A small offshore survey contractor needs an electric work-class remotely operated vehicle (ROV) with a manipulator arm. It inspects pipelines and moorings from a supply vessel, and must now also pick up, hold and turn light objects. Each vehicle is made to order for one operator, whose instruments differ from the next one's. About ten are built a year.

The vehicle hangs from the crane by one point and lands on a steel deck, where two people service it with hand tools. If it drifts while the arm holds a fixed structure, the arm must give way unbroken. A first insulation fault must be reported and the supply cut.

The winch tether is 17 mm thick and brings three-phase 3000 V at 400 Hz, an earth core and optical fibres. The first operator's stereo camera weighs 7 kg, measures 330 × 136 × 107 mm (width, height, depth) and looks ahead.

The maker has a general workshop for machining, sheet work, welding, plastics and printing. It buys castings, mouldings, forgings, extrusions, coatings and marine catalogue parts.

| Need | Target or limit |
|---|---|
| Depth, sealing | 1000 m, IP68 |
| Mass in air | 600 kg at most |
| Width, height | 1100 mm, 1300 mm at most |
| Length, arm at rest | 2200 mm at most |
| Pull on lifting point | 10 kN |
| Thrust at standstill | 1000 N ahead, 900 N sideways |
| Power for propulsion and tools | 12 kW at 300 V DC on board |
| Arm | Five functions; lifts 20 kg at full reach |
| Reach from the arm's base pivot | 750 mm at least |
| Grip at the jaw tips | 500 N at least |
| Added equipment, weight in water | 40 kg at least |
| Cost to make, without instruments | €220,000 at most |

# The design

## What the sea and the crane ask

At 1000 m the sea presses with 1025 × 9.81 × 1000 = 10.06 MPa. Whatever can work in oil is filled and kept 0.5 bar over the sea. Only the dry electronics need pressure housings.

The crane's 10 kN is about twice the vehicle's weight. From the eye down to the bearers under the deck it should pass through metal, not through foam or plastic. The arm's 20 kg is 196 N at the jaw.

## A frame that weighs little in water

A welded aluminium frame is stiff, but needs a jig and sinks with 1.7 kg per litre of metal. HDPE sheet floats slightly, takes knocks and is routed straight from a drawing. For ten vehicles a year with changing mountings, the price favours sheet.

HDPE alone would creep under the crane's load, so two 15 mm aluminium spines run from the deck to the top cover. A lift block between them holds an M20 eye. Its four M10 screws carry 2.5 kN each, or 43 MPa.

The frame is 1470 mm long. At rest the upper arm stands nearly upright and the forearm hangs ahead of it, which keeps the length within 2200 mm.

## Seven thrusters

At about 420 N each, separate thrusters would take three for 1000 N ahead and three more for 900 N sideways. Four set 40° off the keel do both:

- ahead: 4 × 420 × cos 40° = 1290 N
- sideways: 4 × 420 × sin 40° = 1080 N

Three upright ones, two of them leaning 15°, give heave, roll and pitch. Each is direct-drive: 8 N m at 1900 rpm is 1.6 kW. There is no gearbox to seal. The thrust is under a fifth of the static rating of either bearing, 6203 or 6201.

Seven thrusters and a 1.5 kW pump could draw over 12.7 kW, so the controller holds the drives to 40 A at 300 V.

## Dry bottles, wet transformer

The drives and the control electronics sit in two 150 mm bottles, and the lamp dimmer in a 110 mm pod. At the 132 mm seal bore the hoop stress is 2 × 10.06 × 75² / (75² − 66²) = 89 MPa, a third of the yield of 6061-T6.

The transformers could also stand in a dry tank, but oil insulates the 3000 V side and carries off heat. They get an oil-filled tank with its own compensator, so water in one circuit does not reach the others.

## Cylinders or electric joints

Five geared electric joints would each need sealing and protection against shock. One pump, five valves and cheap relief valves do the same work and let the arm give way. Slew, shoulder and elbow each have the same type of bought cylinder, 25 mm bore and 105 mm stroke. At 140 bar it pushes with 491 mm² × 14 MPa = 6.9 kN.

The elbow stops 52° short of straight. The grip point is then 720 mm from the shoulder and 870 mm from the slew pin. The moving arm is taken as 11 kg, still to be weighed.

| Axis | Needed | Given |
|---|---|---|
| Slew, vehicle listing 20° | (196 N × 0.87 m + 59 N m) × sin 20° = 78 N m | 190 N m |
| Shoulder | 196 N × 0.72 m + 43 N m = 184 N m | 240 N m at its least lever |
| Elbow | 196 N × 0.41 m + 14 N m = 94 N m | 220 N m |
| Wrist, load 100 mm off axis | 20 N m | 40 N m |
| Jaw piston | 2 × 500 N × 124 / 35 = 3.5 kN | 4.2 kN |

The wrist turns endlessly, so hoses cannot cross it. Its spindle is both the rotary union and the jaw's cylinder. Port reliefs open at 160 bar, and at 100 bar on the slew's piston side. Pilot check valves hold the load.

## Floating and trim

About 312 l of syntactic foam at 385 kg/m³ lifts 312 × (1.025 − 0.385) = 200 kg. Most of it sits high and the skid low, for stability. Eleven lead bars, 54 kg, trim the vehicle and come off for added equipment. For heavy lifts at full reach, the two short bars nearest the bow move to the free place at the port stern, and two spare ones go on top. The spare bars and two M8 × 170 screws for the stack are to come in the vehicle's kit, which isn't in the model yet.

## Materials and processes without tooling

Moulds or dies would never pay at ten vehicles a year.

| Pieces | Material | Process |
|---|---|---|
| Side plates, cover, deck, shelves, bumper | HDPE | Routed |
| Spines, bearers, skid beam | 6061-T6 | Routed, anodised |
| Buoyancy | Foam | Sawn, milled, painted |
| Bottles, tank, thruster housings | 6061-T6 | Turned |
| Arm plates, hubs, palm, fingers | 6061-T6 | Milled, anodised |
| Propellers | 6061-T6 | Turned, blades milled |
| Shafts, pins, wrist spindle | Stainless 316 | Turned |
| Bushes, jaw gland | Phosphor bronze | Turned |
| Oil rail | Acetal | Milled |
| Thruster ducts | PA6 | Turned from cast tube |
| Grilles, lamp stirrups | 5052-H32 | Laser cut; stirrups bent |

Bought parts are the motors, cylinders, wrist motor, pump, valves, compensators, connectors, electronics and instruments. The pilot moves the arm by sight, which saves joint sensors.

## Cables and hoses

The tether ends in a gland on the tank lid, and a grip sleeve takes its pull to the lifting eye. A 50 A fuse guards the 300 V bus. A monitor watches the floating bus and has the surface breaker opened at a first fault.

Long cables are clipped to the spines, deck and cover. All the arm's hoses but the slew's gather in a guide on its base. Most hoses are DN3; the pump's suction hose is DN8, so that cold oil still reaches it.

## Building and opening it

Deck, bearers and spines go together first. Tank, centre foam, shelves, bottles and lead follow, then the bow with its instruments and the top. Each side goes on as one unit with its foam and thrusters. The skid and arm hang from six M8 screws, on wide washers over the plastic deck and bumper.

For service, a bottle's long tube slides off aft and leaves the electronics on their tray. On the starboard side the lead at the stern must come off first, and on the port side too when it is set for a heavy lift.

## Check against the brief

| Target | Verdict |
|---|---|
| 1000 m, IP68 | Bottles and pod met by calculation, 89 and 67 MPa against a yield of 276; whole vehicle to be pressure tested |
| 600 kg | Met: about 520 kg estimated with all foam and oil, 526 kg with the two spare lead bars, to be weighed |
| 1100 mm wide, 1300 mm high | Met: 950 mm; 1149 mm over the tether sleeve |
| 2200 mm long | Met: about 1920 mm |
| 10 kN lift | Met from eye to spines: eye rated 1200 kg (11.8 kN); a front bearer taking two thirds of the load at its shelf screws would near 250 MPa of 276, so its share must be worked out; the skid's hold on the plastic deck to be proof tested |
| 1000 N and 900 N thrust | To be tested; 1290 N and 1080 N expected |
| 12 kW at 300 V | Met: 40 A |
| Five functions, 20 kg | Joint torques met; lifting 20 kg at full reach from the floating vehicle to be tested, about 4° nose-down expected with four lead bars at the port stern, see pitch below |
| 750 mm reach | Met: 870 mm to the grip point |
| 500 N grip | Met: 4200 / 2 × 35 / 124 = 590 N |
| 40 kg added equipment | Met: the lead weighs 49 kg in water; trim to be tested |
| 7 kg stereo camera | Met: 330 × 136 × 107 mm, mounted looking ahead |
| Steel deck, two people, hand tools | Standing, 5.1 kN / (2 × 15 × 1100 mm²) = 0.15 MPa on the skid; landing shock to be worked out. Bottles open with hex keys and a screwdriver for the band clamps; the long tube weighs 6 kg |
| Arm gives way | To be tested; reliefs fitted, but none helps at the end of a stroke, so the strength there must be worked out |
| Insulation fault | To be tested; monitor fitted on the 300 V side; the surface unit that watches the 3000 V side isn't modelled |
| €220,000 | Not costed; parts and hours to be priced before release; routed sheet, one cylinder size and no joint sensors serve it |

Weak spots, all still open:

- **Pitch.** 20 kg at full reach makes 196 N × 1.47 m = 288 N m about mid-length. With the centre of buoyancy an estimated 0.15 m above that of mass, the vehicle would hang over 20° nose-down. The upright thrusters correct only part of this. With the tail thruster pressing down 420 N and the two leaning ones lifting 420 + 196 = 616 N, they give 420 × 0.51 − 616 × 0.08 = 165 N m, and the other 123 N m would leave it about 9° nose-down. So four short lead bars at the port stern, 28 N each in water, add 4 × 28 N × 0.72 m = 81 N m. The two spare ones among them are 56 N more for the leaning thrusters to lift, which leaves 420 × 0.51 − 672 × 0.08 = 160 N m from the thrusters. The last 288 − 160 − 81 = 47 N m tilt the vehicle about 4°. The load hangs 0.365 m to starboard and also makes 72 N m of list; that, and the arm's own shift forward, must still be added to these sums. Without a load it would lie 6° stern-down, which the upright thrusters can level. It would also be 5.7 − 3 = 2.7 kg heavy in water instead of 3 kg light, so if the power fails it sinks and must be hauled up by its tether. Unless the buyer agrees to that, it needs 5 l more foam. With added equipment in place of the lead, heavy lifts belong close in; the buyer must say whether both are needed at once. Before release this lift must be tried in water.
- **Trapped air.** About 2 ml stays in each thruster, and a 3 mm layer under the valve cover's roof unless the skid is tipped while filling. The cover's bleed port must move into its roof.
- **Lamps.** The LED panels stand 7 mm ahead of the bumper's foremost edge; they must move aft, or the bumper forward.

design.py (build123d, millimetres) builds the pieces and their assembly, and ends with product, the parts list, where each made piece names the folder of its shop programs. Its other words: bodies: what moves as one, the first standing still; joins: how the copies of a body hold; joints: a tree, each at 0 in the pose drawn; flexible: thin and springy; loops: pins that close a linkage; cables: drawn only; order: each copy with the way it comes from, and how far; show: about six seconds of the product at work; carries: the load of its use; yearly: how many are made in a year; spec: the ratings, loads, sizes and flows of such a product; drives: what moves each axis; tools: tool points with their payload; balances: it walks, flies, swims or balances. Part 1 of 6:

FILE: design.py
"""Electric light work-class ROV with a tool skid and a five-function hydraulic arm. x to port, y aft, z up."""

import math
from collections import defaultdict
from contextlib import contextmanager
from functools import cache

from build123d import *


X, Y, Z = Vector(1, 0, 0), Vector(0, 1, 0), Vector(0, 0, 1)
UP, DOWN = (Align.CENTER, Align.CENTER, Align.MIN), (Align.CENTER, Align.CENTER, Align.MAX)
SIDES = (1, -1)  # port, starboard

# ---- Fasteners, ISO metric, all A4-70 stainless; those that go into metal are set with medium threadlocker.
# Threads and countersinks are masked from the anodising, so each screw bonds the pieces that it joins
PITCH = {3: 0.5, 4: 0.7, 5: 0.8, 6: 1, 8: 1.25, 10: 1.5, 12: 1.75, 20: 2.5}
CLEAR = {3: 3.4, 4: 4.5, 5: 5.5, 6: 6.6, 8: 9, 10: 11, 12: 13}
SINK = 2.24  # ISO 10642 head over thread diameter
CAP_HEAD = {3: 5.5, 4: 7, 5: 8.5, 6: 10, 8: 13, 10: 16}  # ISO 4762
WASHER = {5: (5.3, 10, 1), 6: (6.4, 12, 1.6), 8: (8.4, 16, 1.6), 10: (10.5, 20, 2)}  # ISO 7089
LARGE_WASHER, SHELF_INSERT = (8.4, 24, 2), (12, 18, 22, 2)  # M8 on polyethylene; the insert's barrel, its length, flange, its thickness
BARREL_NUT, BARREL_DEPTH = {6: (12, 20), 8: (16, 40)}, 25  # cross nuts in the edges of the skid's plates: diameter, length; from the edge
DOWELS, DOWEL_OUT = {"Tray": (5, 16), "Web": (10, 30), "Yoke": (10, 24)}, 8  # ISO 2338; so much of each stands in the piece that it locates
LEAD_IN, SNUG, TIGHT = 0.5, 0.01, 0.02  # chamfer of a reamed hole; interference of a small bearing; that of a large one or a dowel, or a sliding ring's play
CLIP = {12: (9, 1.15, 1.1, 18.5)}  # DIN 6799 by pin: groove, its width, thickness, outside
CIRCLIP = {20: (19, 1.3, 1.2, 4, 2.6, 2), 40: (37.5, 1.85, 1.75, 6, 4.4, 2.5)}  # DIN 471 by shaft: groove, its width, thickness, lug, back, plier holes
RING_RELIEF = 0.7  # a housing's mouth is so much wider, so that the O-ring passes the screw holes uncut
INSERT = {6: (14, 32), 8: (20, 36)}  # bonded foam inserts by thread, stainless like their screws: diameter, length
PORT, PORT_STEM, CONNECTOR_L = 12, 12, 46  # bulkhead connectors: M12 stem, height with the plug on
POWER_PORT, POWER_STEM, POWER_CONNECTOR_L = 20, 20, 70  # M20 x 1.5 at both ends of the 300 V feed
EARTH_LUG, CAP_EARTH, BOTTLE_EARTH, TANK_EARTH = (3.2, 6.5, 1), (-14.5, 14.5), (0, -28), (-40, 30)  # the lug and where it is screwed
TRAY_EARTH_Z, TANK_BASE_EARTH, TANK_BOND = 429, (-83, 0), (-48, -40)
HOSE_PORT, HOSE_STEM, FITTING_L = 10, 10, 22  # oil ports M10 x 1; a bonded seal under each fitting closes on the flat face
BANJOS = {"Banjo": (15, 12, 9, 14), "Suction banjo": (18, 18, 15, 26)}  # the eye's diameter and height, the ferrule's diameter and reach
TETHER_PORT, TETHER_STEM = 25, 20  # M25 x 1.5 leaves a wall of 3 round the 17 mm tether
FINE_PITCH = {HOSE_PORT: 1, POWER_PORT: 1.5, TETHER_PORT: 1.5}
BLEED, BLEED_SEAT = 5, 14  # bleed screws: thread, spot face under the bonded seal
P_CLIP_T, P_CLIP_W, P_CLIP_REACH = 1.2, 10, 8  # nylon cable clips: band, width, and from the cable to the screw

# ---- Frame. Outlines are (y, z) or (x, y), with a corner radius as third number
INNER, SIDE_T, PLATE_T, LEG_T = 460, 15, 20, 25
NOSE, TAIL, TOP, SEAM = -720, 750, 1105, 190
COVER_Z = TOP - PLATE_T
DECK_Z, DECK_TOP, DECK_FRONT, DECK_REAR = 200, 220, -320, 745
SHELF_Z, SHELF_TOP, SHELF_X = 270, 290, 235
FOAM_FRONT_Z, FOAM_REAR_Z = 722, 655
SEAM_LINE = [(-415, 238), (-285, SEAM), (TAIL, SEAM)]
LEG_FRONT = [(-415, 300, 30), (-370, 405, 100), (-370, 600, 100)]
LEG_BACK, WINDOW_REAR, SILL = -270, 628, 320
SIDE_OUTLINE = [(NOSE, TOP, 4), (NOSE, 985, 10), (-575, 885, 10), (-490, 885, 25), (-415, 740, 100), *LEG_FRONT[::-1], *SEAM_LINE,
                (TAIL, 1000, 10), (420, TOP, 10), (-200, TOP), (-230, 1094, 10), (-500, 1094, 10), (-535, TOP)]
SIDE_WINDOW = [(LEG_BACK, 725, 8), (LEG_BACK, 555, 60), (-180, SILL, 8), (WINDOW_REAR, SILL, 60), (WINDOW_REAR, 775, 150), (215, 775, 8),
               (215, 957, 80), (-45, 957, 80), (-45, 740, 8)]
SIDE_CUTOUTS = [[(-315, 1040, 22), (-315, 958, 20), (-65, 1042, 4)], [(-30, 1047, 22), (-30, 962, 20), (220, 1049, 4)],
                [(272, 1050, 20), (272, 975, 18), (505, 1053, 4)], [(-405, 303, 4), (-380, 303, 4), (-380, 360, 4)],
                [(-325, 256, 4), (-245, 223, 6), (-120, 223, 4), (-210, 256, 6)], [(-85, 261, 4), (2, 224, 6), (142, 224, 4), (42, 261, 6)],
                [(188, 261, 4), (268, 227, 6), (447, 227, 4), (350, 261, 6)], [(495, 260, 4), (546, 234, 6), (676, 234, 6), (676, 292, 6), (640, 292, 6), (600, 260, 6)]]
GILL_ANGLE = 20
SIDE_GILLS = [((-395, 892), 190, 32), ((-405, 842), 305, 26), ((-387, 800), 270, 20), ((-373, 763), 240, 12),  # lower end, length, width
              ((273, 897), 310, 32), ((346, 871), 310, 26), ((416, 847), 305, 20), ((530, 850), 192, 12)]
SIDE_SLITS = [((-685, 1052), (-523, 938), 18), ((-638, 1054), (-470, 938), 18), ((-279, 496), (-219, 325), 12), ((-280, 394), (-256, 322), 12)]
SIDE_RECESS = (-320, 672, 72, 52, 5)  # y, z, length, height, depth
BROW_SCREW_Y, BROW_Z, BROW_BACK, BROW_FACE, BROW_SEAM_X = -698, 1060, -625, 40, 250
COVER_SCREWS_Y = [-647, -597, -551, -185, -143, -103, -61, 243, 285, 328, 372, 405]
DECK_SCREWS_Y = [-300, -170, 54, 275, 506, 725]
SHELF_SCREWS_Y = [-175, 723]
BUMPER_SCREW = (-394, 272)
FRONT_LEG_SCREWS, REAR_LEG_SCREWS = [(-320, 708), (-326, 592), (-326, 459)], [(645, 315), (698, 469), (698, 611)]
FRONT_FOAM_SCREWS = [(-423, 1053), (-242, 1059), (-62, 1063), (-62, 922), (-62, 785), (-438, 892), (-385, 744)]
REAR_FOAM_SCREWS = [(268, 1067), (268, 926), (268, 789), (423, 1067), (527, 1035), (627, 1003), (724, 967), (724, 797)]
COVER_REAR, COVER_NOTCH = 420, (330, -520, -215)  # the notch at each edge: x, from y, to y
COVER_SLOTS = (6, 95, 42, -585, 110, 18, 55)  # count a side, first x, pitch, y, length, width, angle
COVER_VENTS = [(0, -405, 170, 120), (0, -290, 170, 70), (0, -150, 170, 70), (0, 270, 170, 70)]  # x, y, width, length
GUARD_X, GUARD_END, GUARD_SLOTS = 135, 625, (6, 416, 36, 220, 28)  # keeps the tether out of the tail thruster: count, first y, pitch, width, length
COVER_FOAM_SCREWS = [(230, -440), (230, -130)], [(230, 260), (380, 350)]
BROW_SCREWS_X, BROW_LIP_Y = [-200, -70, 70, 200], -650
BUMPER_Z, BUMPER_RECESS = 250, -368
BUMPER_HALF = [(INNER, DECK_FRONT), (INNER, -480, 8), (400, -480, 20), (318, -440, 20), (176, -440, 6), (176, BUMPER_RECESS, 8)]
DECK_WINDOWS = [(183, 100, 76, 300), (-183, 100, 76, 300), (0, 530, 440, 290), (0, -240, 170, 70),
                *[(s * x, y, width, length) for s in SIDES for x, y, width, length in ((360, 100, 110, 300), (340, 600, 140, 190))]]

# ---- Load frame
SPINE_X, SPINE_T, SPINE_REAR = 115, 15, 390
SPINE_OUT, SPINE_MID = SPINE_X + SPINE_T, SPINE_X + SPINE_T / 2
SPINE_WINDOWS = [(-265, -135, 265, 610), (-65, 330, 265, 610), (-265, -75, 705, 1020), (-35, 125, 705, 940), (165, 335, 705, 1020)]  # y from, to, z from, to
BEARERS_Y, BEARER_W, BEARER_BOLT, SHELF_BOLT_X = (-100, 275), 50, 13, 280
SPINE_TOP_SCREWS_Y = [-220, 20, 340]
LIFT_Y, LIFT_Z, LIFT_W, LIFT_H, LIFT_BOLT, LIFT_THREAD = 20, 982, 70, 50, 20, 20
LIFT_HATCH = (0, 60, 110, 170)

# ---- Buoyancy
WELL_FRONT, WELL_REAR = -38, 200  # the well of the side thrusters
GRILLE_FOOT, GRILLE_HEAD = (-412, FOAM_FRONT_Z), (-475, 885)
FRONT_FOAM = [(WELL_FRONT, FOAM_FRONT_Z), (WELL_FRONT, COVER_Z), (-575, COVER_Z), (-575, 922, 25), (-538, 885, 25), (*GRILLE_HEAD, 12), (*GRILLE_FOOT, 15)]
REAR_FOAM = [(WELL_REAR, FOAM_REAR_Z), (DECK_REAR, FOAM_REAR_Z), (DECK_REAR, 990), (447, COVER_Z), (WELL_REAR, COVER_Z)]
ARCH_R, ARCH_BLEND, FOAM_EDGE = 130, 30, 10
CORE_FOAM = {"front": (DECK_FRONT, -22), "rear": (280, SPINE_REAR)}
CORE_SCREWS = {which: [(y, z) for y in (start + 26, end - 26) for z in (680, 1050)] for which, (start, end) in CORE_FOAM.items()}
DECK_FOAM = (250, -300, 480)  # inner x, from y, to y
GRILLE_X, GRILLE_UP, GRILLE_W, GRILLE_H, GRILLE_T, PAD_T = 293, 87, 316, 104, 2, 3
GRILLE_HOLE, GRILLE_PITCH, GRILLE_WASHER = 8, 12, (6.4, 20, 1.5)
GRILLE_SCREWS, GRILLE_EDGE = [(124, 33), (124, -33), (4, 0), (-96, 33), (-96, -33)], (80, 45)  # under washers; the bare one at the lower edge

# ---- Skid
FLOOR_Z, FLOOR_TOP, BEAM_FRONT = 50, 70, -415
BULKHEADS_Y, BULKHEAD_T, BULKHEAD_HOLE, BULKHEAD_PITCH = (-181, 725), 40, 76, 130
BULKHEAD_VENT, BULKHEAD_VENT_AT = 30, (45, 177)  # a pair of small holes under the deck
BULKHEAD_SCREWS_Z, BULKHEAD_FOOT_X, SKID_BOLT_X, BEAM_TONGUE_X = (98, 148), (195, 325), 195, 260
SKID_NOSE = [(-415, 180, 20), (-458, 90, 20), (-458, 30, 15)]
SKID_OUTLINE = [*SEAM_LINE[::-1], *SKID_NOSE, (-420, 0, 15), (700, 0, 25), (TAIL, 45, 25)]
SKID_CUTOUTS = [[(-322, 152, 4), (-201, 102, 5), (-201, 152, 5)], [(-161, 142, 5), (-161, 104, 5), (-66, 104, 4)],
                [(-85, 157, 4), (43, 106, 8), (198, 106, 4), (66, 157, 8)], [(195, 158, 4), (333, 107, 8), (496, 107, 4), (364, 158, 8)],
                [(492, 160, 4), (602, 112, 8), (695, 112, 5), (642, 160, 8)]]
SKID_SLOTS = (4, -380, 285, 195, 26, 49)  # count, first y, pitch, length, from z, to z
CHEEK_SCREWS, CHEEK_FOOT_Y, CHEEK_BACK = [(-380, 131), (-380, 86)], -352, -330
POST_X, POST_Y, POST_D = 280, -354, 55
SKID_FOAM, SKID_FOAM_X, SKID_FOAM_BOLT = (200, 460, 98), (140, 358), 150
JET_WINDOW = (0, 550, 430, 280)  # the tail thruster's jet, about 340 across at the floor, leaves here
FLOOR_WINDOWS = [JET_WINDOW, (-340, 550, 150, 220), (-340, 90, 150, 400), *[(x, 70, 130, 210) for x in SKID_FOAM_X]]

# ---- Thrusters: z runs from the cap to the propeller. Inside
MOTOR_D, MOTOR_BORE, CAP_L, SPIGOT_END = 92, 80, 36, 60
CAP_SCREW_Z, CAP_RING_Z, CAP_PORT_Z, CAP_PORT_FLAT, LEAD_R, LEAD_WAY = 44, 54, 23, 43, 24, 9
CAP_SETTINGS = 9  # tapped holes round the cap: its connector points where the cable comes from, whichever way up the housing lies
STATOR_Z, STATOR_END, STATOR_BORE, AIR_GAP, ROTOR_BORE = 72, 128, 48, 0.7, 20
TAIL_BEARING, NOSE_BEARING, NOSE_BEARING_Z = (12, 32, 10), (17, 40, 12), 140  # 6201 and 6203, without shields: oil and air pass them
BEARING_FLOAT = 0.2  # the tail bearing slides in the cap, and takes the reverse thrust on its shoulder
SHAFT_SEAL, HOUSING_END, SHAFT_END = (15, 26, 7), 198, 228  # DIN 3760, two back to back with grease between them
# The shaft steps down twice: the nose bearing passes 1 clear of the seals' land, which is ground and hard-chromed, and the lips clear the drive pin's hole
SEAL_LAND, PROP_SEAT = (155, 197.5), 14
# One bleed screw at the far end of the motor's room and one under the inner seal lie uppermost, level or standing; a notch leads air past the stator
BLEEDS_Z, BLEED_FLAT, BLEED_WAY, NOSE_Z, STATOR_NOTCH = (137, 180.5), 45, 3.5, 188, (4, 3.5)
CAP_ROOM, CAP_FLOOR = 28, 12  # the oil comes in here, 0.5 bar over the sea, so a seal that weeps does so outward
DRIVE_PIN, DRIVE_SLOT, HUB_SEAT = (5, 28), (5.1, 9), (14, 8)  # the hub's slot: width, depth; its screw's seat: diameter, height over the shaft
DUCT_D, DUCT_BORE, DUCT_Z, DUCT_L, STRUT_Z, STRUT_D = 225, 192, 150, 95, 172, 12
HUB_Z, HUB_D, HUB_END, DRIVE_PIN_Z, BLADE_Z, PROP_D, PROP_PITCH, BLADES, ROOT_R = 200, 52, 252, 206, 220, 189, 160, 4, 6.2
BLADE_SECTIONS = [(10, 24, 9), (45, 48, 6), (70, 62, 4.5), (97, 70, 3.5)]  # radius, chord, thickness
THRUSTER_H, THRUSTER_SADDLE_Z, THRUST_W, THRUST_DEPTH, VECTOR, LEAN = 116, 88, 5, 2, 40, 15
FRONT_THRUSTER, REAR_THRUSTER, SIDE_THRUSTER, TAIL_THRUSTER_Z = (205, -370), (425, 484, 662), (392, 715), 740

# ---- Saddles: diameter held, axis height, body thickness, lips, screw, screw offset, shift of the foot
SADDLES = {"Thruster": (MOTOR_D, THRUSTER_H, 36, 2, 8, 40, 0), "Bottle": (150, 115, 25, 1, 8, 58, 0), "Pod": (110, 85, 50, 2, 8, 46, 0),
           "Skid": (100, 76, 20, 2, 6, 42, 0), "Lamp": (70, 58, 30, 2, 6, 33, -22), "Camera": (MOTOR_D, 66, 30, 2, 6, 38, 0)}
LIP_L, LIP_T, LIP_ANGLE, FOOT_T, BAND_W, BAND_T = 15, 6, 26, 10, 12, 0.7

# ---- Housings for 1000 m: outside diameter and seal bore. Bottles and pod are dry, the tank is full of oil. Inside
BOTTLE, POD, TANK = (150, 132), (110, 92), (200, 182)
WALL, LID_T, SPIGOT_L, LID_SCREW_Z, LID_RING_Z, LID_CORD, LID_GROOVE = 10, 14, 26, 9, 19.5, 3.5, 4.4
BOTTLE_X, BOTTLE_FRONT, BOTTLE_L, BOTTLE_FRONT_L, COUPLING_L = 325, {1: -276, -1: -80}, 490, 184, 12
BOTTLE_SADDLES_Y, BOTTLE_PORT_R, BOTTLE_PORTS, REAR_PORT_R = (15, 385), 50, 12, 42  # each radial screw lies midway between two ports, behind a wall of 4
TRAY_W, TRAY_START, TRAY_DROP, TRAY_SCREW_R = 96, 12, 35, 57
TRAY_BORE, TRAY_GAP = 130.6, 0.1  # the long tube is honed; the drives' 360 W cross 450 cm2 of heat-sink paste with 1 K, and would cross it dry with 28
# A ring that bears on the tube's crown is screwed up a 45 degree ramp on the tray's free end, and presses that on the wall with 0.5 kN; 30 N close the gap
TRAY_RAMP, WEDGE_D, WEDGE_BORE, WEDGE_T, WEDGE_PAD, WEDGE_DRAW, WEDGE_HOLE = 8, 130, 114, 12, 5, 1, 6
TRAY_STATIONS, TRAY_FIRST, TRAY_PITCH, TRAY_HOLE_X = 9, 40, 45, 40
MODULES = {"Motor drive": (1, 36), "Contactor": (1, 44), "Converter": (2, 34), "Multiplexer": (3, 30)}  # stations, height
BOARD_L, BOARD_W, BOARD_T, BOARD_R = 147, 92, 1.6, 3
BOARD_SUPPLY, BOARD_BUS, BOARD_LEAK, BOARD_ALARMS = (-64, -22), (-55.5, 39), (56.25, 39), (38, 39)  # the middles of its plugs
BOARD_OUTPUTS = [(24 * k - 44, -39) for k in range(5)]
POD_X, POD_Y, POD_L, POD_DEPTH, POD_SADDLE_Y, POD_PORT_R, POD_PORTS = 305, 165, 225, 185, 285, 28, 6
TANK_Y, TANK_L, TANK_BOLT, TANK_PORT_R, TOROID = 85, 300, 50, 62, (165, 64)
PROBE, MONITOR, BRANCH_FUSES, MONITOR_Y, MONITOR_LUG = (14, 10, 5), (34, 22, 60), (34, 22, 80), 24, 22
TANK_PROBE_R, STAR, STARS = 84.5, (20, 18), [(-27, 66), (64, -30)]  # water gathers round the lowest toroid; star points on the lid: 3000 V, 130 V
FUSES = {"Fuse holder": ((6, 32), 27, 14, 20), "Main fuse holder": ((0, -71), 32, 18, 24)}  # place in the tank's lid, lug, width, height
BOTTLE_VENT, POD_VENT = (0, 0), (0, -24)  # relief and vacuum-test valves
DISC_ANODE, BOTTLE_ANODE, POD_ANODE, TANK_ANODE, VALVE_ANODE = (40, 15, 8), (0, -38), (0, 18), (0, -64), (30, 40)  # diameter, height, web; places
BUTTON_ANODE = (25, 8, 4)  # one on the starboard side or the back of each link of the arm: diameter, height, web
LEAD_X, LEAD_W, LEAD_H, LEAD_L, LEAD_FRONT = 433, 50, 40, 150, -130
LEAD_STERN = (355, 720)  # a place for short bars across the end of each shelf
LEAD_BOLT, LEAD_SEAT, LEAD_WASHER = 40, (30, 12), (9, 28, 3)  # screws in pairs, each set to 2 kN on an ISO 7094 washer: 3.6 MPa on the lead
ANODE_Z, ANODE_HOLES, ANODE_STRAP = 505, (-68, 68), 3
SKID_ANODE = (225, -238)

# ---- Instruments
BRACKET_T, BRACKET_SCREWS = 10, [(-293, 470), (-293, 560), (-293, 650)]
TILT_AXIS, CAMERA_AXIS, SENSOR_AXIS = (-470, 614), (-455, 488), (-400, 684)  # (y, z)
FLANGE_SCREW_R, PAN_D, PAN_TOP, PAN_FLANGE_T, SONAR_PLATE_T = 20, 70, 183, 8, 8
SONAR_SCREWS, SONAR_RISE, SONAR_DIP = [(46, -20), (-46, -20)], 66, 8
SONAR_CHEEK, SONAR_CHEEK_T = [(-33, 0), (33, 0), (33, 44, 6), (8, 54, 6), (-33, 32, 6)], 4
CAMERA_RIBS = (5, 33, 4)  # count, first z, pitch
CAMERA_DIP, ROTATOR_D, ROTATOR_FLANGE_T = 32, 88, 10
BROW_LAMP, BROW_LAMP_D, BROW_LAMP_L, STIRRUP_T, LAMP_BLOCK_T = (353, -675, 1002), 62, 144, 3, 15
BROW_CAMERAS = {"tether camera": (50, -495, 230), "brow camera": (0, -590, 22)}  # x, y, angle down from ahead
BROW_CAMERA_Z, BROW_CAMERA_D = 1000, 56
STIRRUP_TOE, LAMP_EYE = 16, 22  # a leg's length below its eye; the eye through which the connector seats on the lamp
PANEL, PANEL_SIZE, PANEL_Z, PANEL_CHEEK = (370, -462), (100, 50, 66), 56, (3, 24, 58)
STRAP_T, SONAR_D, SONAR_STRAPS_Z, STEREO_STRAP_Z = 0.8, 104, (-25, 23), 46
STEREO_Z, STEREO_FACE, STEREO_DEPTH, STEREO_BASE = 332, (330, 136), 107, 176
BAR_HALF, BAR_TOP, BAR_SCREW_X = 255, 365, 215

# ---- Hydraulics. Behind the bulkhead
OIL_BAR, RELIEF_BAR = 140, 160  # the pump; the port reliefs, which let the arm give way to a push and bleed off oil that warms
SLEW_BAR = 100  # the relief on the piston side of the slew: 350 N m pushing; pulling it gives 340, and gives way at 390
TANK_COMPENSATOR_Y, COMPENSATOR_FACE, COMPENSATOR_PORT = -120, 56, 22
SUCTION_HOSE = 12  # DN8, from the reservoir to the pump, whose inlet so stays over the sea's pressure in cold oil
COMPENSATOR, PUMP_Y, PUMP_SADDLE_X, LOG_AT = (151, -327), 352, 80, (340, 550)
RAIL_Y, RAIL, RAIL_PORTS_X, RAIL_SCREWS = 290, (110, 50, 25), (-37.5, -12.5, 12.5, 37.5), [(-25, -17), (25, 17)]
MANIFOLD_AT, MANIFOLD, VALVE_PITCH, VALVES = (-110, 70), (200, 136, 32), 25, 5
VALVE_COVER_H, VALVE_COVER_WALL, GASKET_T, SQUEEZE, VALVE_STANDOFF = 68, 14, 1.5, 0.2, 40
VALVE_PLUG, VALVE_BLEED, VALVE_OIL = (-40, 48), (40, 55), (60, 40)  # in the cover: x and height; two aft, the last ahead
GALLERIES_Y, GALLERY_Z, WORK_Y, RELIEF_Y = (-9, 9), 14, 24, 46  # pressure and return; A and B rise ahead of them and aft, each with its relief

# ---- Arm. The ends of the cylinders' strokes are the stops of slew, shoulder and elbow
SLEW, ARM_Z, YOKE_L = (-365, -600), 117, 150
BASE_T, BASE_GAP, BASE_HALF, BASE_NOSE, BASE_L = 15, 64, 50, 28, 395
BASE_BAR, BASE_BOLTS_Y, BASE_TOP_SCREWS_Y, BASE_SIDE_BOLT_X = (-50, -12, 50), (215, 370), (75, 170, 330), 32
SLEW_TAIL, SLEW_LEVER, EAR_R, EAR_H = (25, 266), 72, 17, 36
HUB_HALF, HUB_L, YOKE_T, YOKE_SCREWS = 24, 100, 10, [(-58, 16), (-58, -16), (-86, 0)]
YOKE_TAIL, EAR_SLOT_X, YOKE_DOWELS = (-217, -28), 30, [(-88, 19), (-88, -19)]
HOSE_GUIDE, HOSE_WINDOW, HOSE_GUIDE_SCREWS = (32, 125, 150, 42, 20), (88, 56, 26), [(41, 139), (41, 161)]  # x from, to, y, width, height; x, length, width
YOKE_OUTLINE = [(-42, -60, 12), (-238, -48, 16), (-238, 12, 16), (-150, 34, 30), (-42, 34, 12)]
UPPER_L, UPPER_ANGLE, TRUSS_T, TRUSS_GAP, TRUSS_RIM, TRUSS_RIB, TRUSS_POCKET, TRUSS_CORNER = 355, 79, 15, 83, 20, 14, 10, 5.5
TRUSS_FRAME, TRUSS_BOSS, TRUSS_REBATE = 10, 17, 1.5  # the truss and the bosses round its pins stand proud of the margin
TRUSS_TAIL, TRUSS_ROD, TRUSS_FRONT, TRUSS_REAR = (-91, 108), (31, 260), (-36, 262), (18, 106)  # (aft, along)
# A solid web between the rear rims makes one beam of the two plates: at the slew's relief it twists 1.5 degrees, with 90 MPa in the plates
WEB_L, WEB_T, WEB_MIDDLE, WEB_LEAN, WEB_DOWEL, WEB_SCREW = 120, 25, (25.5, 120), 6, 48, (-4.5, 20)
YOKE_ANODE, FOREARM_ANODE, PALM_ANODE = (-70, -42), (0, 120), (0, 298)
FOREARM_DIP, ELBOW_OFFSET, ELBOW_LEVER = 58, 88, (-50, 58)  # the forearm's z is the wrist axis, its y points to its back
FOREARM_HALF, FOREARM_T, FOREARM_H, FOREARM_LID_T = 40, 8, 37, 3
MOTOR_PLATE_Z, WRIST_Z, WRIST_TAPER_Z, WRIST_END, PALM_Z = 147, 172, 220, 262, 285
FOREARM_SCREWS, FOREARM_LID_Z, FOREARM_SEAMS_Z = [(20, 160), (-20, 160)], (38, 57, 89, 140), (110, 126)
FOREARM_TIES, CHEEK_SEAM_Z, SEAM_W, SEAM_DEPTH = [(33.3, 96), (31, -13)], 87, 2, 0.6
TONGUE_W, TONGUE_H = 20, 2.5  # the motor plate's tongues lie in grooves of the cheeks and carry the hand's moment
CHEEK_RELIEF = 0.3  # each cheek seats on its tongue alone, clear of the plate's shoulder and of the wrist housing
WRIST_BOLTS, WRIST_MOTOR_R, WRIST_CORNER_R, WRIST_NOSE_R, WRIST_NECK_R = (25, 29), 22.5, 53, 32, 26
SPINDLE_D, SPINDLE_PLAY, WRIST_BUSH_D, WRIST_BUSH_L = 40, 0.06, 46, 10  # two bronze bushes, open to the sea: 10 MPa when the reliefs open
WRIST_ROOM, WRIST_FLOOR, SUPPORT_WASHER = 56, 182.5, (40.2, 50, 2.5)  # the flooded room for the circlip and its washer
UNION_RINGS_Z, UNION_GROOVES_Z, UNION_CORD, UNION_BORE, BLEED_X = (197, 220, 245), (204, 236.5), 2.5, 40.12, 10
# Each moving O-ring of the hand has a PTFE back-up ring on every side to which the oil presses it: -1 toward the elbow, 1 toward the jaw
RING_GROOVE, BACK_UP_T, UNION_BACKS, PISTON_BACKS, ROD_BACKS = 3.3, 1.4, [(-1,), (-1, 1), (1,)], (-1, 1), (1,)
PISTON_RING_Z, ROD_RING_Z = 210, 274
UNDERCUT = (0.9, 4.5, 2)  # depth, width and ramps where a port meets the bore, so that the rings pass it uncut
JAW_BORE, JAW_ROD, JAW_FLOOR, JAW_STROKE, JAW_OPEN, PALM_BOLT_R = 25, 14, 200, 20, 4, 20
ROD_NECK, ROD_FLATS = (13, 8, 2), (11, 7)  # a spanner holds the rod for its screw, on a neck that clears the seal: diameter, length, ramp; across, length
GLAND_D, GLAND_LEAD_Z = 26.5, 233.5  # the bore is wider than the piston's ring as far as the front port
GLAND_Z, GLAND_FLANGE, GLAND_NOSE = 239, (29, 5), (20, 4)  # the gland holds the rod's seal, 0.03 off the rod, and its nose centres the palm
PALM_T, PALM_HALF, JAW_PIVOT, CROSSHEAD_Z, TRUNNION = 18, 52, (35, 345), 335, 12
PALM_SCREWS = [(32, 314), (-32, 314)]  # they close the threads for a tool
FINGER_T, FINGER_X = 8, {"Upper": 23.5, "Lower": 14.5}
FINGER_BARS = {"Upper": [(72, 374), (20, 430)], "Lower": [(34, 378), (20, 430)]}
FINGER_BACK = {"Upper": [(50, 328, 12), (94, 380, 14), (72, 410, 12), (52, 422, 2.5), (47, 414, 2.5), (70, 390, 6), (48, 376, 6)],  # with a rope hook
               "Lower": [(50, 328, 12), (50, 372, 40)]}
FINGER_OUTLINE = [(29, 438, 40), (2, 469, 2.5), (-6, 462, 2.5), (9, 436, 5), (6, 424, 2), (20, 412, 10), (20, 394, 10), (8, 384, 2), (14, 354, 6), (-16, 346, 11),
                  (-11, 317, 11)]
CYLINDER_CLOSED, CYLINDER_STROKE, CYLINDER_D, CYLINDER_BORE, CYLINDER_ROD, EYE_R, EYE_W = 215, 105, 32, 25, 14, 16, 16
CYLINDER_PORTS, CYLINDER_FRONT, CYLINDER_NUT, EYE_BUSH = [(14, 23, 6), (14, 23, -6)], 192, 7, (23, 15)
PIVOT, CYLINDER_PIN, JAW_PIN = 20, 20, 12  # cold-drawn bar, 350 MPa; the longest sees 230 when its relief opens, the shoulder's 200 when the slew's does
PIN_PLAY, END_PLAY, SIDE_PLAY = 0.08, 0.5, 0.3
BUSH_D, BUSH_FLANGE, BUSH_PRESS = 24, 1.2, 0.06
BUSH_BORES = {PIVOT: PIVOT + 0.03, SPINDLE_D: SPINDLE_D + 0.05}  # as made; the press closes them by 0.04 and leaves 0.07 of play
HUB_TOP = BASE_GAP / 2 - BUSH_FLANGE - SIDE_PLAY
PINS = {"Pivot": (PIVOT, TRUSS_GAP + 2 * TRUSS_T), "Truss": (CYLINDER_PIN, TRUSS_GAP + 2 * TRUSS_T), "Base": (CYLINDER_PIN, BASE_GAP + 2 * BASE_T),
        "Ear": (CYLINDER_PIN, EAR_H), "Yoke": (CYLINDER_PIN, 2 * (HUB_HALF + YOKE_T)), "Forearm": (CYLINDER_PIN, 2 * FOREARM_HALF),
        "Jaw": (JAW_PIN, 2 * FOREARM_HALF)}  # diameter, grip
# A set screw in a dimple keeps each pin from turning in its plates: the pin, the way out of the plate's edge, how far off that is, depth under the head
LOCK, DIMPLE_D, DIMPLE, TRUSS_HALF = 4, 4.2, 1, TRUSS_GAP / 2 + TRUSS_T
LOCKS = {"slew": ("Base", X, BASE_NOSE, BASE_T / 2), "slew tail": ("Base", X, BASE_HALF - SLEW_TAIL[0], BASE_T / 2), "slew eye": ("Ear", X, EAR_R, (EAR_H - EYE_W - 1) / 4),
         "shoulder": ("Pivot", Z.rotate(Axis.X, 14), 33, TRUSS_HALF - HUB_HALF - YOKE_T / 2), "shoulder tail": ("Yoke", -Y, 21, YOKE_T / 2),
         "shoulder eye": ("Truss", Y, TRUSS_RIM, TRUSS_T / 2), "elbow": ("Pivot", -Z, 20, TRUSS_HALF - FOREARM_HALF + FOREARM_T / 2),
         "elbow tail": ("Truss", -Y, TRUSS_RIM, TRUSS_T / 2), "elbow eye": ("Forearm", Z.rotate(Axis.X, 44), 20, FOREARM_T / 2)}
SPACERS = {"Long": TRUSS_GAP, "Middle": BASE_GAP, "Short": 2 * HUB_HALF}  # the gap in which two of them centre a cylinder's eye


# ---------------------------------------------------------------- Sketch and hole helpers
def shape(corners):
    """A flat face through corners (u, v) or (u, v, radius)."""
    points, edges, ends = [Vector(*c[:2]) for c in corners], [], []
    for k, p in enumerate(points):
        r = corners[k][2] if len(corners[k]) > 2 else 0
        a, b = (points[k - 1] - p).normalized(), (points[(k + 1) % len(points)] - p).normalized()
        half = math.radians(a.get_angle(b)) / 2
        ends.append((p + a * (r / math.tan(half)), p + b * (r / math.tan(half))))
        if r:
            edges.append(Edge.make_three_point_arc(ends[k][0], p + (a + b).normalized() * (r / math.sin(half) - r), ends[k][1]))
    edges += [Edge.make_line(ends[k - 1][1], ends[k][0]) for k in range(len(ends))]
    face = Face(Wire(edges))
    return face if face.normal_at().Z > 0 else -face


def oblong(u0, u1, v0, v1, r=0):
    return shape([(u0, v0, r), (u1, v0, r), (u1, v1, r), (u0, v1, r)])


def window(u, v, width, length, r=20):
    return oblong(u - width / 2, u + width / 2, v - length / 2, v + length / 2, r)


def both_halves(half):
    return [*half, *[(-c[0], *c[1:]) for c in half[::-1]]]


def polar(r, degrees):
    return r * math.cos(math.radians(degrees)), r * math.sin(math.radians(degrees))


def ring_of(r, count, z=0, start=0):
    return [(*polar(r, start + 360 * k / count), z) for k in range(count)]


def around(axis, points):
    return [(axis[0] + p[0], axis[1] + p[1]) for p in points]


def facing(point, out):
    """The place at point whose z points out of the work."""
    return Plane(origin=point, z_dir=out).location


def frame(origin, x, z):
    return Plane(origin=origin, x_dir=x, z_dir=z).location


def spot(place, point=(0, 0, 0)):
    return (place * Pos(point)).position


def heading(place, way=Z):
    return spot(place, way) - place.position


def holes(points, out, d, depth, sink=0):
    """Holes from the face at points, against out."""
    with Locations(*[facing(p, out) for p in points]):
        Cylinder(d / 2, depth, align=DOWN, mode=Mode.SUBTRACT)
        if sink:
            Cone(d / 2, sink / 2, (sink - d) / 2, align=DOWN, mode=Mode.SUBTRACT)


def sunk(points, out, m, depth):
    holes(points, out, CLEAR[m], depth, SINK * m)


def tapped(points, out, m, reach):
    """Blind threads for screws that reach so far in."""
    holes(points, out, m, math.ceil(reach + 3.5 * PITCH[m]))


def reamed(points, out, d, depth):
    """Holes for pins and bushes, right through, with a lead-in at each end."""
    holes(points, out, d, depth, d + 2 * LEAD_IN)
    holes([Vector(p) - out * depth for p in points], -out, d, 1, d + 2 * LEAD_IN)


def dowel_holes(kind, points, out, tight):
    """Blind and reamed: for the pressed end, or for the end that locates."""
    d, length = DOWELS[kind]
    holes(points, out, d - TIGHT if tight else d + TIGHT, 1 + (length - DOWEL_OUT if tight else DOWEL_OUT), d + 2 * LEAD_IN)


def barrel_holes(points, out, m, across):
    """For screws that enter an edge at points and end in cross nuts; across: from the plate's middle to its face."""
    holes(points, out, CLEAR[m], BARREL_DEPTH)
    holes([Vector(p) - out * BARREL_DEPTH + across for p in points], across.normalized(), BARREL_NUT[m][0], 2 * across.length)


def lock_hole(name, centre):
    _, out, edge, _ = LOCKS[name]
    holes([Vector(centre) + out * (edge + 1)], out, LOCK, edge + 1)


def seats(places, m):
    """Sockets for bonded inserts."""
    with Locations(*places):
        Cylinder(INSERT[m][0] / 2, INSERT[m][1], align=DOWN, mode=Mode.SUBTRACT)


def turned(profile):
    """Revolves (radius, z) about z."""
    revolve(Plane.XZ * shape(profile), Axis.Z)


def groove(r, floor, z, width):
    """Profile points of an outside groove, in the direction of rising z."""
    return [(r, z - width / 2), (floor, z - width / 2), (floor, z + width / 2), (r, z + width / 2)]


def backed_groove(z, backs):
    """Middle and width of the groove for an O-ring at z with its back-up rings."""
    return z + sum(backs) * BACK_UP_T / 2, RING_GROOVE + len(backs) * BACK_UP_T


def mirrored(part, about=Plane.YZ):
    with BuildPart() as piece:
        add(part)
        mirror(about=about, mode=Mode.REPLACE)
    return piece.part


def radial(r, z, count, start):
    """Points round a cylinder, each with its way out."""
    return [(p, Vector(p[0], p[1]).normalized()) for p in ring_of(r, count, z, start)]


# ---------------------------------------------------------------- Places that several pieces share
def thruster_place(origin, axis, away):
    """z along the shaft, y away from the face that carries the saddle."""
    return frame(origin, Vector(away).cross(Vector(axis)), axis)


def thruster_places(side):
    along, across = polar(1, VECTOR)
    rise, lean = polar(1, LEAN)
    return {"front": thruster_place((side * FRONT_THRUSTER[0], FRONT_THRUSTER[1], FOAM_FRONT_Z - THRUSTER_H), (side * across, along, 0), -Z),
            "rear": thruster_place((side * REAR_THRUSTER[0], *REAR_THRUSTER[1:]), (-side * across, along, 0), -Z),
            "side": thruster_place((side * SIDE_THRUSTER[0], WELL_FRONT + THRUSTER_H, SIDE_THRUSTER[1]), (-side * lean, 0, rise), Y)}


def saddle_feet(kind, place, lift=0):
    """Where a saddle's two screws enter the face that carries it."""
    _, height, _, _, _, offset, shift = SADDLES[kind]
    return [place * facing((shift + s * offset, lift - height, 0), Y) for s in SIDES]


def feet_points(kind, place):
    return [p.position for p in saddle_feet(kind, place)]


def grille_place(side):
    """On the sloping front of the foam: x outboard, z out of the face."""
    foot, head = Vector(side * GRILLE_X, *GRILLE_FOOT), Vector(side * GRILLE_X, *GRILLE_HEAD)
    slope = (head - foot).normalized()
    return frame(foot + slope * GRILLE_UP, X * side, X.cross(slope))


def bottle_place(side, y):
    return frame((side * BOTTLE_X, y, SHELF_TOP + SADDLES["Bottle"][1]), X, -Y)


def skid_saddle_place(x, y, way=1):
    return frame((x, y, FLOOR_TOP + SADDLES["Skid"][1]), Y * way, X * way)


ON_SADDLE = Pos(0, 0, THRUSTER_SADDLE_Z)
TAIL_THRUSTER = thruster_place((0, SPINE_REAR + THRUSTER_H, TAIL_THRUSTER_Z), Z, Y)
POD_SADDLE = frame((POD_X, POD_SADDLE_Y, FOAM_REAR_Z - SADDLES["Pod"][1]), X, Y)
COMPENSATOR_SADDLES = [skid_saddle_place(s * COMPENSATOR[0], COMPENSATOR[1], -s) for s in SIDES]
PUMP_SADDLES = [skid_saddle_place(s * PUMP_SADDLE_X, PUMP_Y) for s in SIDES]
TANK_SADDLE = frame((0, TANK_COMPENSATOR_Y, DECK_TOP + SADDLES["Skid"][1]), X, -Y)  # of the tank's own compensator
LEAD_PAIRS = [*[[(LEAD_X, LEAD_FRONT + LEAD_L * (k + 0.5) + s * LEAD_BOLT) for s in SIDES] for k in (0, 1, 2, 4)],
              [(LEAD_STERN[0] + s * LEAD_BOLT, LEAD_STERN[1]) for s in SIDES]]
LEAD_BOLTS = sum(LEAD_PAIRS, [])
COVER_EDGE_Z, DECK_EDGE_Z, SHELF_EDGE_Z = COVER_Z + PLATE_T / 2, DECK_Z + PLATE_T / 2, SHELF_Z + PLATE_T / 2
EDGE_SCREWS = [(BROW_SCREW_Y, COVER_EDGE_Z - 3), *[(y, COVER_EDGE_Z) for y in COVER_SCREWS_Y], *[(y, DECK_EDGE_Z) for y in DECK_SCREWS_Y],
               *[(y, SHELF_EDGE_Z) for y in SHELF_SCREWS_Y], BUMPER_SCREW]
PANEL_SCREWS = FRONT_LEG_SCREWS + REAR_LEG_SCREWS + FRONT_FOAM_SCREWS + REAR_FOAM_SCREWS
SKID_SCREWS = [*CHEEK_SCREWS, *[(y, z) for y in BULKHEADS_Y for z in BULKHEAD_SCREWS_Z]]
SIDE_SCREW, SIDE_REACH = 40, 40 - SIDE_T
SPINE_BOLTS = [(s * SPINE_MID, y + t * BEARER_BOLT) for s in SIDES for y in BEARERS_Y for t in SIDES]
SHELF_BOLTS = [(s * SHELF_BOLT_X, y) for s in SIDES for y in BEARERS_Y]
SKID_BOLTS = [(s * SKID_BOLT_X, y) for s in SIDES for y in BULKHEADS_Y]
TANK_BOLTS = [(s * TANK_BOLT, t * TANK_BOLT) for s in SIDES for t in SIDES]
LIFT_BOLTS = [(LIFT_Y + s * LIFT_BOLT, LIFT_Z + LIFT_H / 2) for s in SIDES]
BULKHEAD_FEET = [(s * x, y) for y in BULKHEADS_Y for s in SIDES for x in BULKHEAD_FOOT_X]
BEAM_FEET = [(x, y) for x, y in BULKHEAD_FEET if y == BULKHEADS_Y[0] and abs(x) > BEAM_TONGUE_X]
BEAM_SEAM = [(x, BULKHEADS_Y[0] + way * BULKHEAD_T / 2, r) for x, way, r in ((INNER, 1, 4), (BEAM_TONGUE_X, 1, 10), (BEAM_TONGUE_X, -1, 10))]  # under the bulkhead
CHEEK_FEET = [(s * (INNER - LEG_T / 2), CHEEK_FOOT_Y) for s in SIDES]
SKID_FOAM_Y = BULKHEADS_Y[0] + BULKHEAD_T / 2 + SKID_FOAM[1] / 2
SKID_FOAM_BOLTS = [(x, SKID_FOAM_Y + s * SKID_FOAM_BOLT) for x in SKID_FOAM_X for s in SIDES]
LAMP_SCREWS = [(-50, 0), (0, 0), (50, 0)]
BROW_CAMERA_SCREWS = [(0, -12), (0, 12)]
ANODE_SCREWS = [(LEG_FRONT[1][0], ANODE_Z + z) for z in ANODE_HOLES]
SKID_ANODE_SCREWS = [(SKID_ANODE[0] + x, SKID_ANODE[1]) for x in ANODE_HOLES]
STEREO_SCREWS = [(s * STEREO_BASE / 2, t * 18) for s in SIDES for t in SIDES]
BAR_Y = BUMPER_RECESS + PLATE_T / 2
MANIFOLD_BOLTS = [(s * 85, t * 45) for s in SIDES for t in SIDES]
VALVE_COVER_SCREWS = [(x, s * (MANIFOLD[1] - VALVE_COVER_WALL) / 2) for x in (-86, VALVE_PITCH / 2, 86) for s in SIDES]
BOARD_HOLES = [(s * 1.5 * TRAY_PITCH, t * TRAY_HOLE_X) for s in SIDES for t in SIDES]
VALVES_X = [(k - (VALVES - 1) / 2) * VALVE_PITCH for k in range(VALVES)]
VALVE_SCREWS = [(6, -29), (-6, 33)]
LOG_SCREWS = ring_of(45, 3, start=90)
GRILLE_HOLES = [*GRILLE_SCREWS, *[(GRILLE_EDGE[0], s * GRILLE_EDGE[1]) for s in SIDES]]  # one grille serves both sides
BASE_BAR_X = (BASE_BAR[0] + BASE_BAR[1]) / 2
BASE_BOLTS = [(x, y) for x in (BASE_BAR_X, BASE_SIDE_BOLT_X) for y in BASE_BOLTS_Y]
FLANGE_SCREWS = [polar(FLANGE_SCREW_R, a) for a in (90, 210, 330)]
SPINE_PLACES, DECK_PLACE, COVER_PLACE = {"port": Pos(SPINE_X, 0, 0), "starboard": Pos(-SPINE_X, 0, 0)}, Pos(0, 0, DECK_Z), Pos(0, 0, COVER_Z)
# Clips of the long cables, by the piece that carries them: diameter, where the cable lies, the way out of that face, the way to the screw
CABLE_CLIPS = {
    "Spine starboard": {"panel": (6, (-SPINE_MID, DECK_FRONT, 345), -Y, -Z), "link": (7, (-SPINE_MID, DECK_FRONT, 385), -Y, -Z),
                        "front thruster": (9, (-SPINE_MID, DECK_FRONT, 425), -Y, -Z), "tail thruster": (9, (-SPINE_X, 220, 625), X, Z),
                        "pump": (9, (-SPINE_OUT, 0, 250), -X, -Z)},
    "Spine port": {"rear thruster": (9, (SPINE_OUT, 290, 625), X, Z), "control feed": (7, (SPINE_OUT, -100, 570), X, -Z),
                   "fibre": (5, (SPINE_OUT, 370, 540), X, -Z), "side thruster": (9, (SPINE_OUT, 10, 650), X, Y)},
    "Deck": {"valves below": (7, (0, TANK_Y, DECK_Z), -Z, Y), "valves above": (7, (212, -130, DECK_TOP), Z, X)},
    "Top cover": {"port lamp": (6, (115, -500, COVER_Z), -Z, -X), "starboard lamp": (6, (-55, -510, COVER_Z), -Z, -X)},
}


def clip_place(d, point, out, toward):
    """z along the cable, y out of the face."""
    return frame(Vector(point) + out * (d / 2 + P_CLIP_T), toward, toward.cross(out))


def clip_screw(d, point, out, toward):
    return facing(Vector(point) + toward * (d / 2 + P_CLIP_REACH), out)


def clip_holes(piece, place):
    for clip in CABLE_CLIPS[piece].values():
        tapped([spot(place.inverse() * clip_screw(*clip))], clip[2], 4, 10)


# ---------------------------------------------------------------- Frame
@cache
def make_side_plate_port():
    with BuildPart() as plate:
        with BuildSketch(Plane.YZ):
            add(shape(SIDE_OUTLINE))
            add([shape(c) for c in (SIDE_WINDOW, *SIDE_CUTOUTS)], mode=Mode.SUBTRACT)
            gills = [(a, tuple(Vector(a) + Vector(polar(length, GILL_ANGLE)))[:2], width) for a, length, width in SIDE_GILLS]
            for a, b, width in gills + SIDE_SLITS:
                SlotCenterPoint((Vector(a) + Vector(b)) / 2, b, width, mode=Mode.SUBTRACT)
        extrude(amount=SIDE_T)
        with BuildSketch(Plane.YZ.offset(SIDE_T)):
            add(window(*SIDE_RECESS[:4], 4))
        extrude(amount=-SIDE_RECESS[4], mode=Mode.SUBTRACT)
        sunk([(SIDE_T, *p) for p in EDGE_SCREWS + PANEL_SCREWS], X, 6, SIDE_T)
    return plate.part


def make_side_plate_starboard():
    return mirrored(make_side_plate_port())


def make_front_leg():
    with BuildPart() as leg:
        with BuildSketch(Plane.YZ):
            add(shape([(-415, SHELF_TOP), (-186, SHELF_TOP), (-186, SILL), (LEG_BACK, 555, 60), (LEG_BACK, FOAM_FRONT_Z), (-405, FOAM_FRONT_Z),
                       *LEG_FRONT[:0:-1], LEG_FRONT[0][:2]]))
        extrude(amount=LEG_T / 2, both=True)
        holes([(LEG_T / 2, *p) for p in FRONT_LEG_SCREWS], X, 6, LEG_T)
        tapped([(0, *p) for p in ANODE_SCREWS], -Y, 5, 20 - ANODE_STRAP)
    return leg.part


def make_rear_leg():
    with BuildPart() as leg:
        with BuildSketch(Plane.YZ):
            add(oblong(WINDOW_REAR, DECK_REAR, SHELF_TOP, FOAM_REAR_Z, 4))
        extrude(amount=LEG_T / 2, both=True)
        holes([(LEG_T / 2, *p) for p in REAR_LEG_SCREWS], X, 6, LEG_T)
    return leg.part

def make_top_cover():
    notch_x, notch_front, notch_rear = COVER_NOTCH
    count, first, pitch, slot_y, length, width, angle = COVER_SLOTS
    bars, guard_y, guard_pitch, *guard_slot = GUARD_SLOTS
    with BuildPart() as cover:
        with BuildSketch():
            add(shape(both_halves([(INNER, NOSE + BROW_FACE), (INNER, notch_front - 15), (notch_x, notch_front + 60, 25), (notch_x, notch_rear - 60, 25),
                                   (INNER, notch_rear + 10), (INNER, WELL_FRONT), (215, WELL_FRONT, 90), (215, WELL_REAR, 90), (INNER, WELL_REAR),
                                   (INNER, COVER_REAR), (GUARD_X, COVER_REAR, 20), (GUARD_X, GUARD_END, 25)])))
            add([window(*w) for w in (*COVER_VENTS, LIFT_HATCH)], mode=Mode.SUBTRACT)
            add([window(0, guard_y + k * guard_pitch, *guard_slot, 10) for k in range(bars)], mode=Mode.SUBTRACT)
            for s in SIDES:
                with Locations(*[(s * (first + k * pitch), slot_y) for k in range(count)]):
                    SlotOverall(length, width, rotation=s * angle, mode=Mode.SUBTRACT)
        extrude(amount=PLATE_T)
        sunk([(s * x, y, PLATE_T) for s in SIDES for x, y in (*sum(COVER_FOAM_SCREWS, []), *[(SPINE_MID, y) for y in SPINE_TOP_SCREWS_Y])], Z, 6, PLATE_T)
        holes([(x, BROW_LIP_Y, PLATE_T) for x in BROW_SCREWS_X] + [(x + u, y + v, PLATE_T) for x, y, _ in BROW_CAMERAS.values() for u, v in BROW_CAMERA_SCREWS],
              Z, 6, PLATE_T)
        clip_holes("Top cover", COVER_PLACE)
        for s in SIDES:
            tapped([(s * INNER, y, PLATE_T / 2) for y in COVER_SCREWS_Y], X * s, 6, SIDE_REACH)
    return cover.part


def make_brow():
    lip = COVER_Z - BROW_Z
    with BuildPart() as brow:
        with BuildSketch(Plane.YZ):
            add(shape([(NOSE, 0), (BROW_BACK, 0), (BROW_BACK, lip), (NOSE + BROW_FACE, lip), (NOSE + BROW_FACE, TOP - BROW_Z), (NOSE, TOP - BROW_Z)]))
        extrude(amount=INNER, both=True)
        with Locations(*[(s * BROW_SEAM_X, NOSE, 0) for s in SIDES]):
            Box(4, 3, TOP - BROW_Z, align=UP, mode=Mode.SUBTRACT)
        sunk([(x, BROW_LIP_Y, 0) for x in BROW_SCREWS_X], -Z, 6, lip)
        for s in SIDES:
            tapped([(s * INNER, BROW_SCREW_Y, EDGE_SCREWS[0][1] - BROW_Z)], X * s, 6, SIDE_REACH)
            tapped([(s * BROW_LAMP[0] + x, BROW_LAMP[1], 0) for x, _ in LAMP_SCREWS], -Z, 6, 35 - LAMP_BLOCK_T - STIRRUP_T)
    return brow.part


def make_deck():
    with BuildPart() as deck:
        with BuildSketch():
            add(oblong(-INNER, INNER, DECK_FRONT, DECK_REAR, 4))
            add([window(*w) for w in DECK_WINDOWS], mode=Mode.SUBTRACT)
        extrude(amount=PLATE_T)
        holes([(*p, PLATE_T) for p in SPINE_BOLTS + SHELF_BOLTS + SKID_BOLTS + [(x, TANK_Y + y) for x, y in TANK_BOLTS]], Z, CLEAR[8], PLATE_T)
        holes([(x, RAIL_Y + y, PLATE_T) for x, y in RAIL_SCREWS] + [(p.X, p.Y, PLATE_T) for p in feet_points("Skid", TANK_SADDLE)], Z, 6, PLATE_T)
        clip_holes("Deck", DECK_PLACE)
        for s in SIDES:
            tapped([(s * INNER, y, PLATE_T / 2) for y in DECK_SCREWS_Y], X * s, 6, SIDE_REACH)
    return deck.part


def make_shelf():
    with BuildPart() as shelf:
        with BuildSketch():
            add(oblong(SHELF_X, INNER, DECK_FRONT, DECK_REAR, 4))
            add(window(BOTTLE_X - 5, 580, 110, 240), mode=Mode.SUBTRACT)
        extrude(amount=PLATE_T / 2, both=True)
        holes([(SHELF_BOLT_X, y, PLATE_T / 2) for y in BEARERS_Y], Z, CLEAR[8], PLATE_T)
        feet = [(p.X, p.Y) for y in BOTTLE_SADDLES_Y for p in feet_points("Bottle", bottle_place(1, y))]
        holes([(*p, PLATE_T / 2) for p in feet], Z, 8, PLATE_T)
        holes([(*p, PLATE_T / 2) for p in LEAD_BOLTS], Z, SHELF_INSERT[0] - 0.1, PLATE_T)
        tapped([(INNER, y, 0) for y in SHELF_SCREWS_Y], X, 6, SIDE_REACH)
    return shelf.part


def make_bumper():
    t = SHELF_TOP - BUMPER_Z
    with BuildPart() as bumper:
        with BuildSketch():
            add(shape(both_halves(BUMPER_HALF)))
        extrude(amount=t)
        for s in SIDES:
            holes([(s * POST_X, POST_Y, t)], Z, CLEAR[8], t)
            sunk([(s * BAR_SCREW_X, BAR_Y, 0), (s * PANEL[0], PANEL[1] + 12, 0)], -Z, 8, t)
            sunk([(s * SPINE_MID, BUMPER_RECESS, t / 2)], -Y, 8, DECK_FRONT - BUMPER_RECESS)
            tapped([(s * INNER, BUMPER_SCREW[0], BUMPER_SCREW[1] - BUMPER_Z)], X * s, 6, SIDE_REACH)
    return bumper.part


def spine_blank():
    with BuildPart() as spine:
        with BuildSketch(Plane.YZ):
            add(oblong(DECK_FRONT, SPINE_REAR, DECK_TOP, COVER_Z, 5))
            add([oblong(*w, 40) for w in SPINE_WINDOWS], mode=Mode.SUBTRACT)
        extrude(amount=SPINE_T)
        sunk([(SPINE_T, *p) for p in sum(CORE_SCREWS.values(), [])], X, 6, SPINE_T)
        sunk([(SPINE_T, *p) for p in LIFT_BOLTS], X, 10, SPINE_T)
        holes([(SPINE_T, *p) for p in BRACKET_SCREWS], X, 8, SPINE_T)
        tapped([(SPINE_T / 2, y, DECK_TOP) for x, y in SPINE_BOLTS if x > 0], -Z, 8, 20)
        tapped([(SPINE_T / 2, y, COVER_Z) for y in SPINE_TOP_SCREWS_Y], Z, 6, 20)
        tapped([(SPINE_T / 2, DECK_FRONT, (BUMPER_Z + SHELF_TOP) / 2)], -Y, 8, 22)
    return spine.part


def make_spine_port():
    with BuildPart() as spine:
        add(spine_blank())
        clip_holes("Spine port", SPINE_PLACES["port"])
    return spine.part


def make_spine_starboard():
    with BuildPart() as spine:
        add(mirrored(spine_blank()))
        clip_holes("Spine starboard", SPINE_PLACES["starboard"])
    return spine.part


def make_bearer():
    with BuildPart() as bearer:
        Box(2 * (SHELF_BOLT_X + 40), BEARER_W, PLATE_T, align=DOWN)
        holes([(s * SPINE_MID, t * BEARER_BOLT, 0) for s in SIDES for t in SIDES], Z, CLEAR[8], PLATE_T)
        holes([(s * SHELF_BOLT_X, 0, 0) for s in SIDES], Z, 8, PLATE_T)
    return bearer.part


def make_lift_block():
    with BuildPart() as block:
        Box(2 * SPINE_X, LIFT_W, LIFT_H, align=UP)
        holes([(0, 0, LIFT_H)], Z, LIFT_THREAD, LIFT_H)  # for a DIN 580 M20 eye bolt
        for s in SIDES:
            tapped([(s * SPINE_X, t * LIFT_BOLT, LIFT_H / 2) for t in SIDES], X * s, 10, 25)
    return block.part


# ---------------------------------------------------------------- Buoyancy
# 312 l of syntactic foam, 385 kg/m3, for 1000 m. With it and its oil the vehicle weighs 520 kg and floats 3 kg light, level within 2 degrees,
def front_foam_inserts(side):
    """Places of the M6 and of the M8 inserts."""
    places = thruster_places(side)
    return {6: [*[facing((side * INNER, *p), X * side) for p in FRONT_FOAM_SCREWS], *[facing((side * x, y, COVER_Z), Z) for x, y in COVER_FOAM_SCREWS[0]],
                *[grille_place(side) * Pos(*p) for p in (*GRILLE_SCREWS, (GRILLE_EDGE[0], -side * GRILLE_EDGE[1]))]],
            8: saddle_feet("Thruster", places["front"] * ON_SADDLE) + saddle_feet("Thruster", places["side"] * ON_SADDLE)}


def rear_foam_inserts(side):
    return {6: [*[facing((side * INNER, *p), X * side) for p in REAR_FOAM_SCREWS], *[facing((side * x, y, COVER_Z), Z) for x, y in COVER_FOAM_SCREWS[1]]],
            8: saddle_feet("Thruster", thruster_places(side)["rear"] * ON_SADDLE) + (saddle_feet("Pod", POD_SADDLE) if side > 0 else [])}


def core_foam_inserts(which):
    return {6: [facing((s * SPINE_X, *p), X * s) for s in SIDES for p in CORE_SCREWS[which]],
            8: saddle_feet("Thruster", TAIL_THRUSTER * ON_SADDLE) if which == "rear" else []}


def all_seats(inserts):
    for m, places in inserts.items():
        if places:
            seats(places, m)


@cache
def make_front_foam_port():
    with BuildPart() as foam:
        with BuildSketch(Plane.YZ.offset(SPINE_OUT)):
            add(shape(FRONT_FOAM))
        extrude(amount=INNER - SPINE_OUT)
        fillet(foam.faces().sort_by(Axis.X)[0].edges(), FOAM_EDGE)
        all_seats(front_foam_inserts(1))
    return foam.part


def make_front_foam_starboard():
    return mirrored(make_front_foam_port())


def arch_section():
    """The tunnel round a rear thruster, with a flat crown for its saddle."""
    with BuildSketch() as arch:
        Circle(ARCH_R)
        add(oblong(-ARCH_R, ARCH_R, -ARCH_R - 1, -THRUSTER_H), mode=Mode.SUBTRACT)
        fillet(arch.vertices().group_by(Axis.Y)[0], ARCH_BLEND)
        add(oblong(-ARCH_R, ARCH_R, 0, ARCH_R))
    return arch.sketch


def rear_foam(side):
    with BuildPart() as foam:
        with BuildSketch(Plane.YZ.offset(side * SPINE_OUT)):
            add(shape(REAR_FOAM))
        extrude(amount=side * (INNER - SPINE_OUT))
        extrude(thruster_places(side)["rear"] * arch_section(), amount=600, both=True, mode=Mode.SUBTRACT)
        all_seats(rear_foam_inserts(side))
    return foam.part


def make_rear_foam_port():
    return rear_foam(1)


def make_rear_foam_starboard():
    return rear_foam(-1)


def core_foam(which):
    with BuildPart() as foam:
        with BuildSketch(Plane.YZ):
            add(oblong(*CORE_FOAM[which], FOAM_REAR_Z, COVER_Z))
        extrude(amount=SPINE_X, both=True)
        all_seats(core_foam_inserts(which))
    return foam.part


def make_core_foam_front():
    return core_foam("front")


def make_core_foam_rear():
    return core_foam("rear")


def make_deck_foam():
    t = SHELF_Z - DECK_TOP
    with BuildPart() as foam:
        with BuildSketch():
            add(oblong(DECK_FOAM[0], INNER - 2, *DECK_FOAM[1:], 15))
        extrude(amount=t / 2, both=True)
        holes([(SHELF_BOLT_X, y, t / 2) for y in BEARERS_Y], Z, CLEAR[8], t)
        holes([(x, y, t / 2) for x, y in LEAD_BOLTS if y < DECK_FOAM[2]], Z, SHELF_INSERT[2] + 2, t)
    return foam.part


def make_skid_foam():
    with BuildPart() as foam:
        Box(*SKID_FOAM, align=UP)
        seats([facing((0, s * SKID_FOAM_BOLT, 0), -Z) for s in SIDES], 8)
    return foam.part


def foam_insert(m):
    r, length = INSERT[m][0] / 2 - 0.1, INSERT[m][1]  # 0.1 of bond line
    with BuildPart() as insert:
        turned([(m / 2, 0), (m / 2, -length), (r - 0.8, -length), (r, 0.8 - length), *groove(r, r - 1, -length / 2, 4), (r, 0)])
    return insert.part


def make_foam_insert_m6():
    return foam_insert(6)
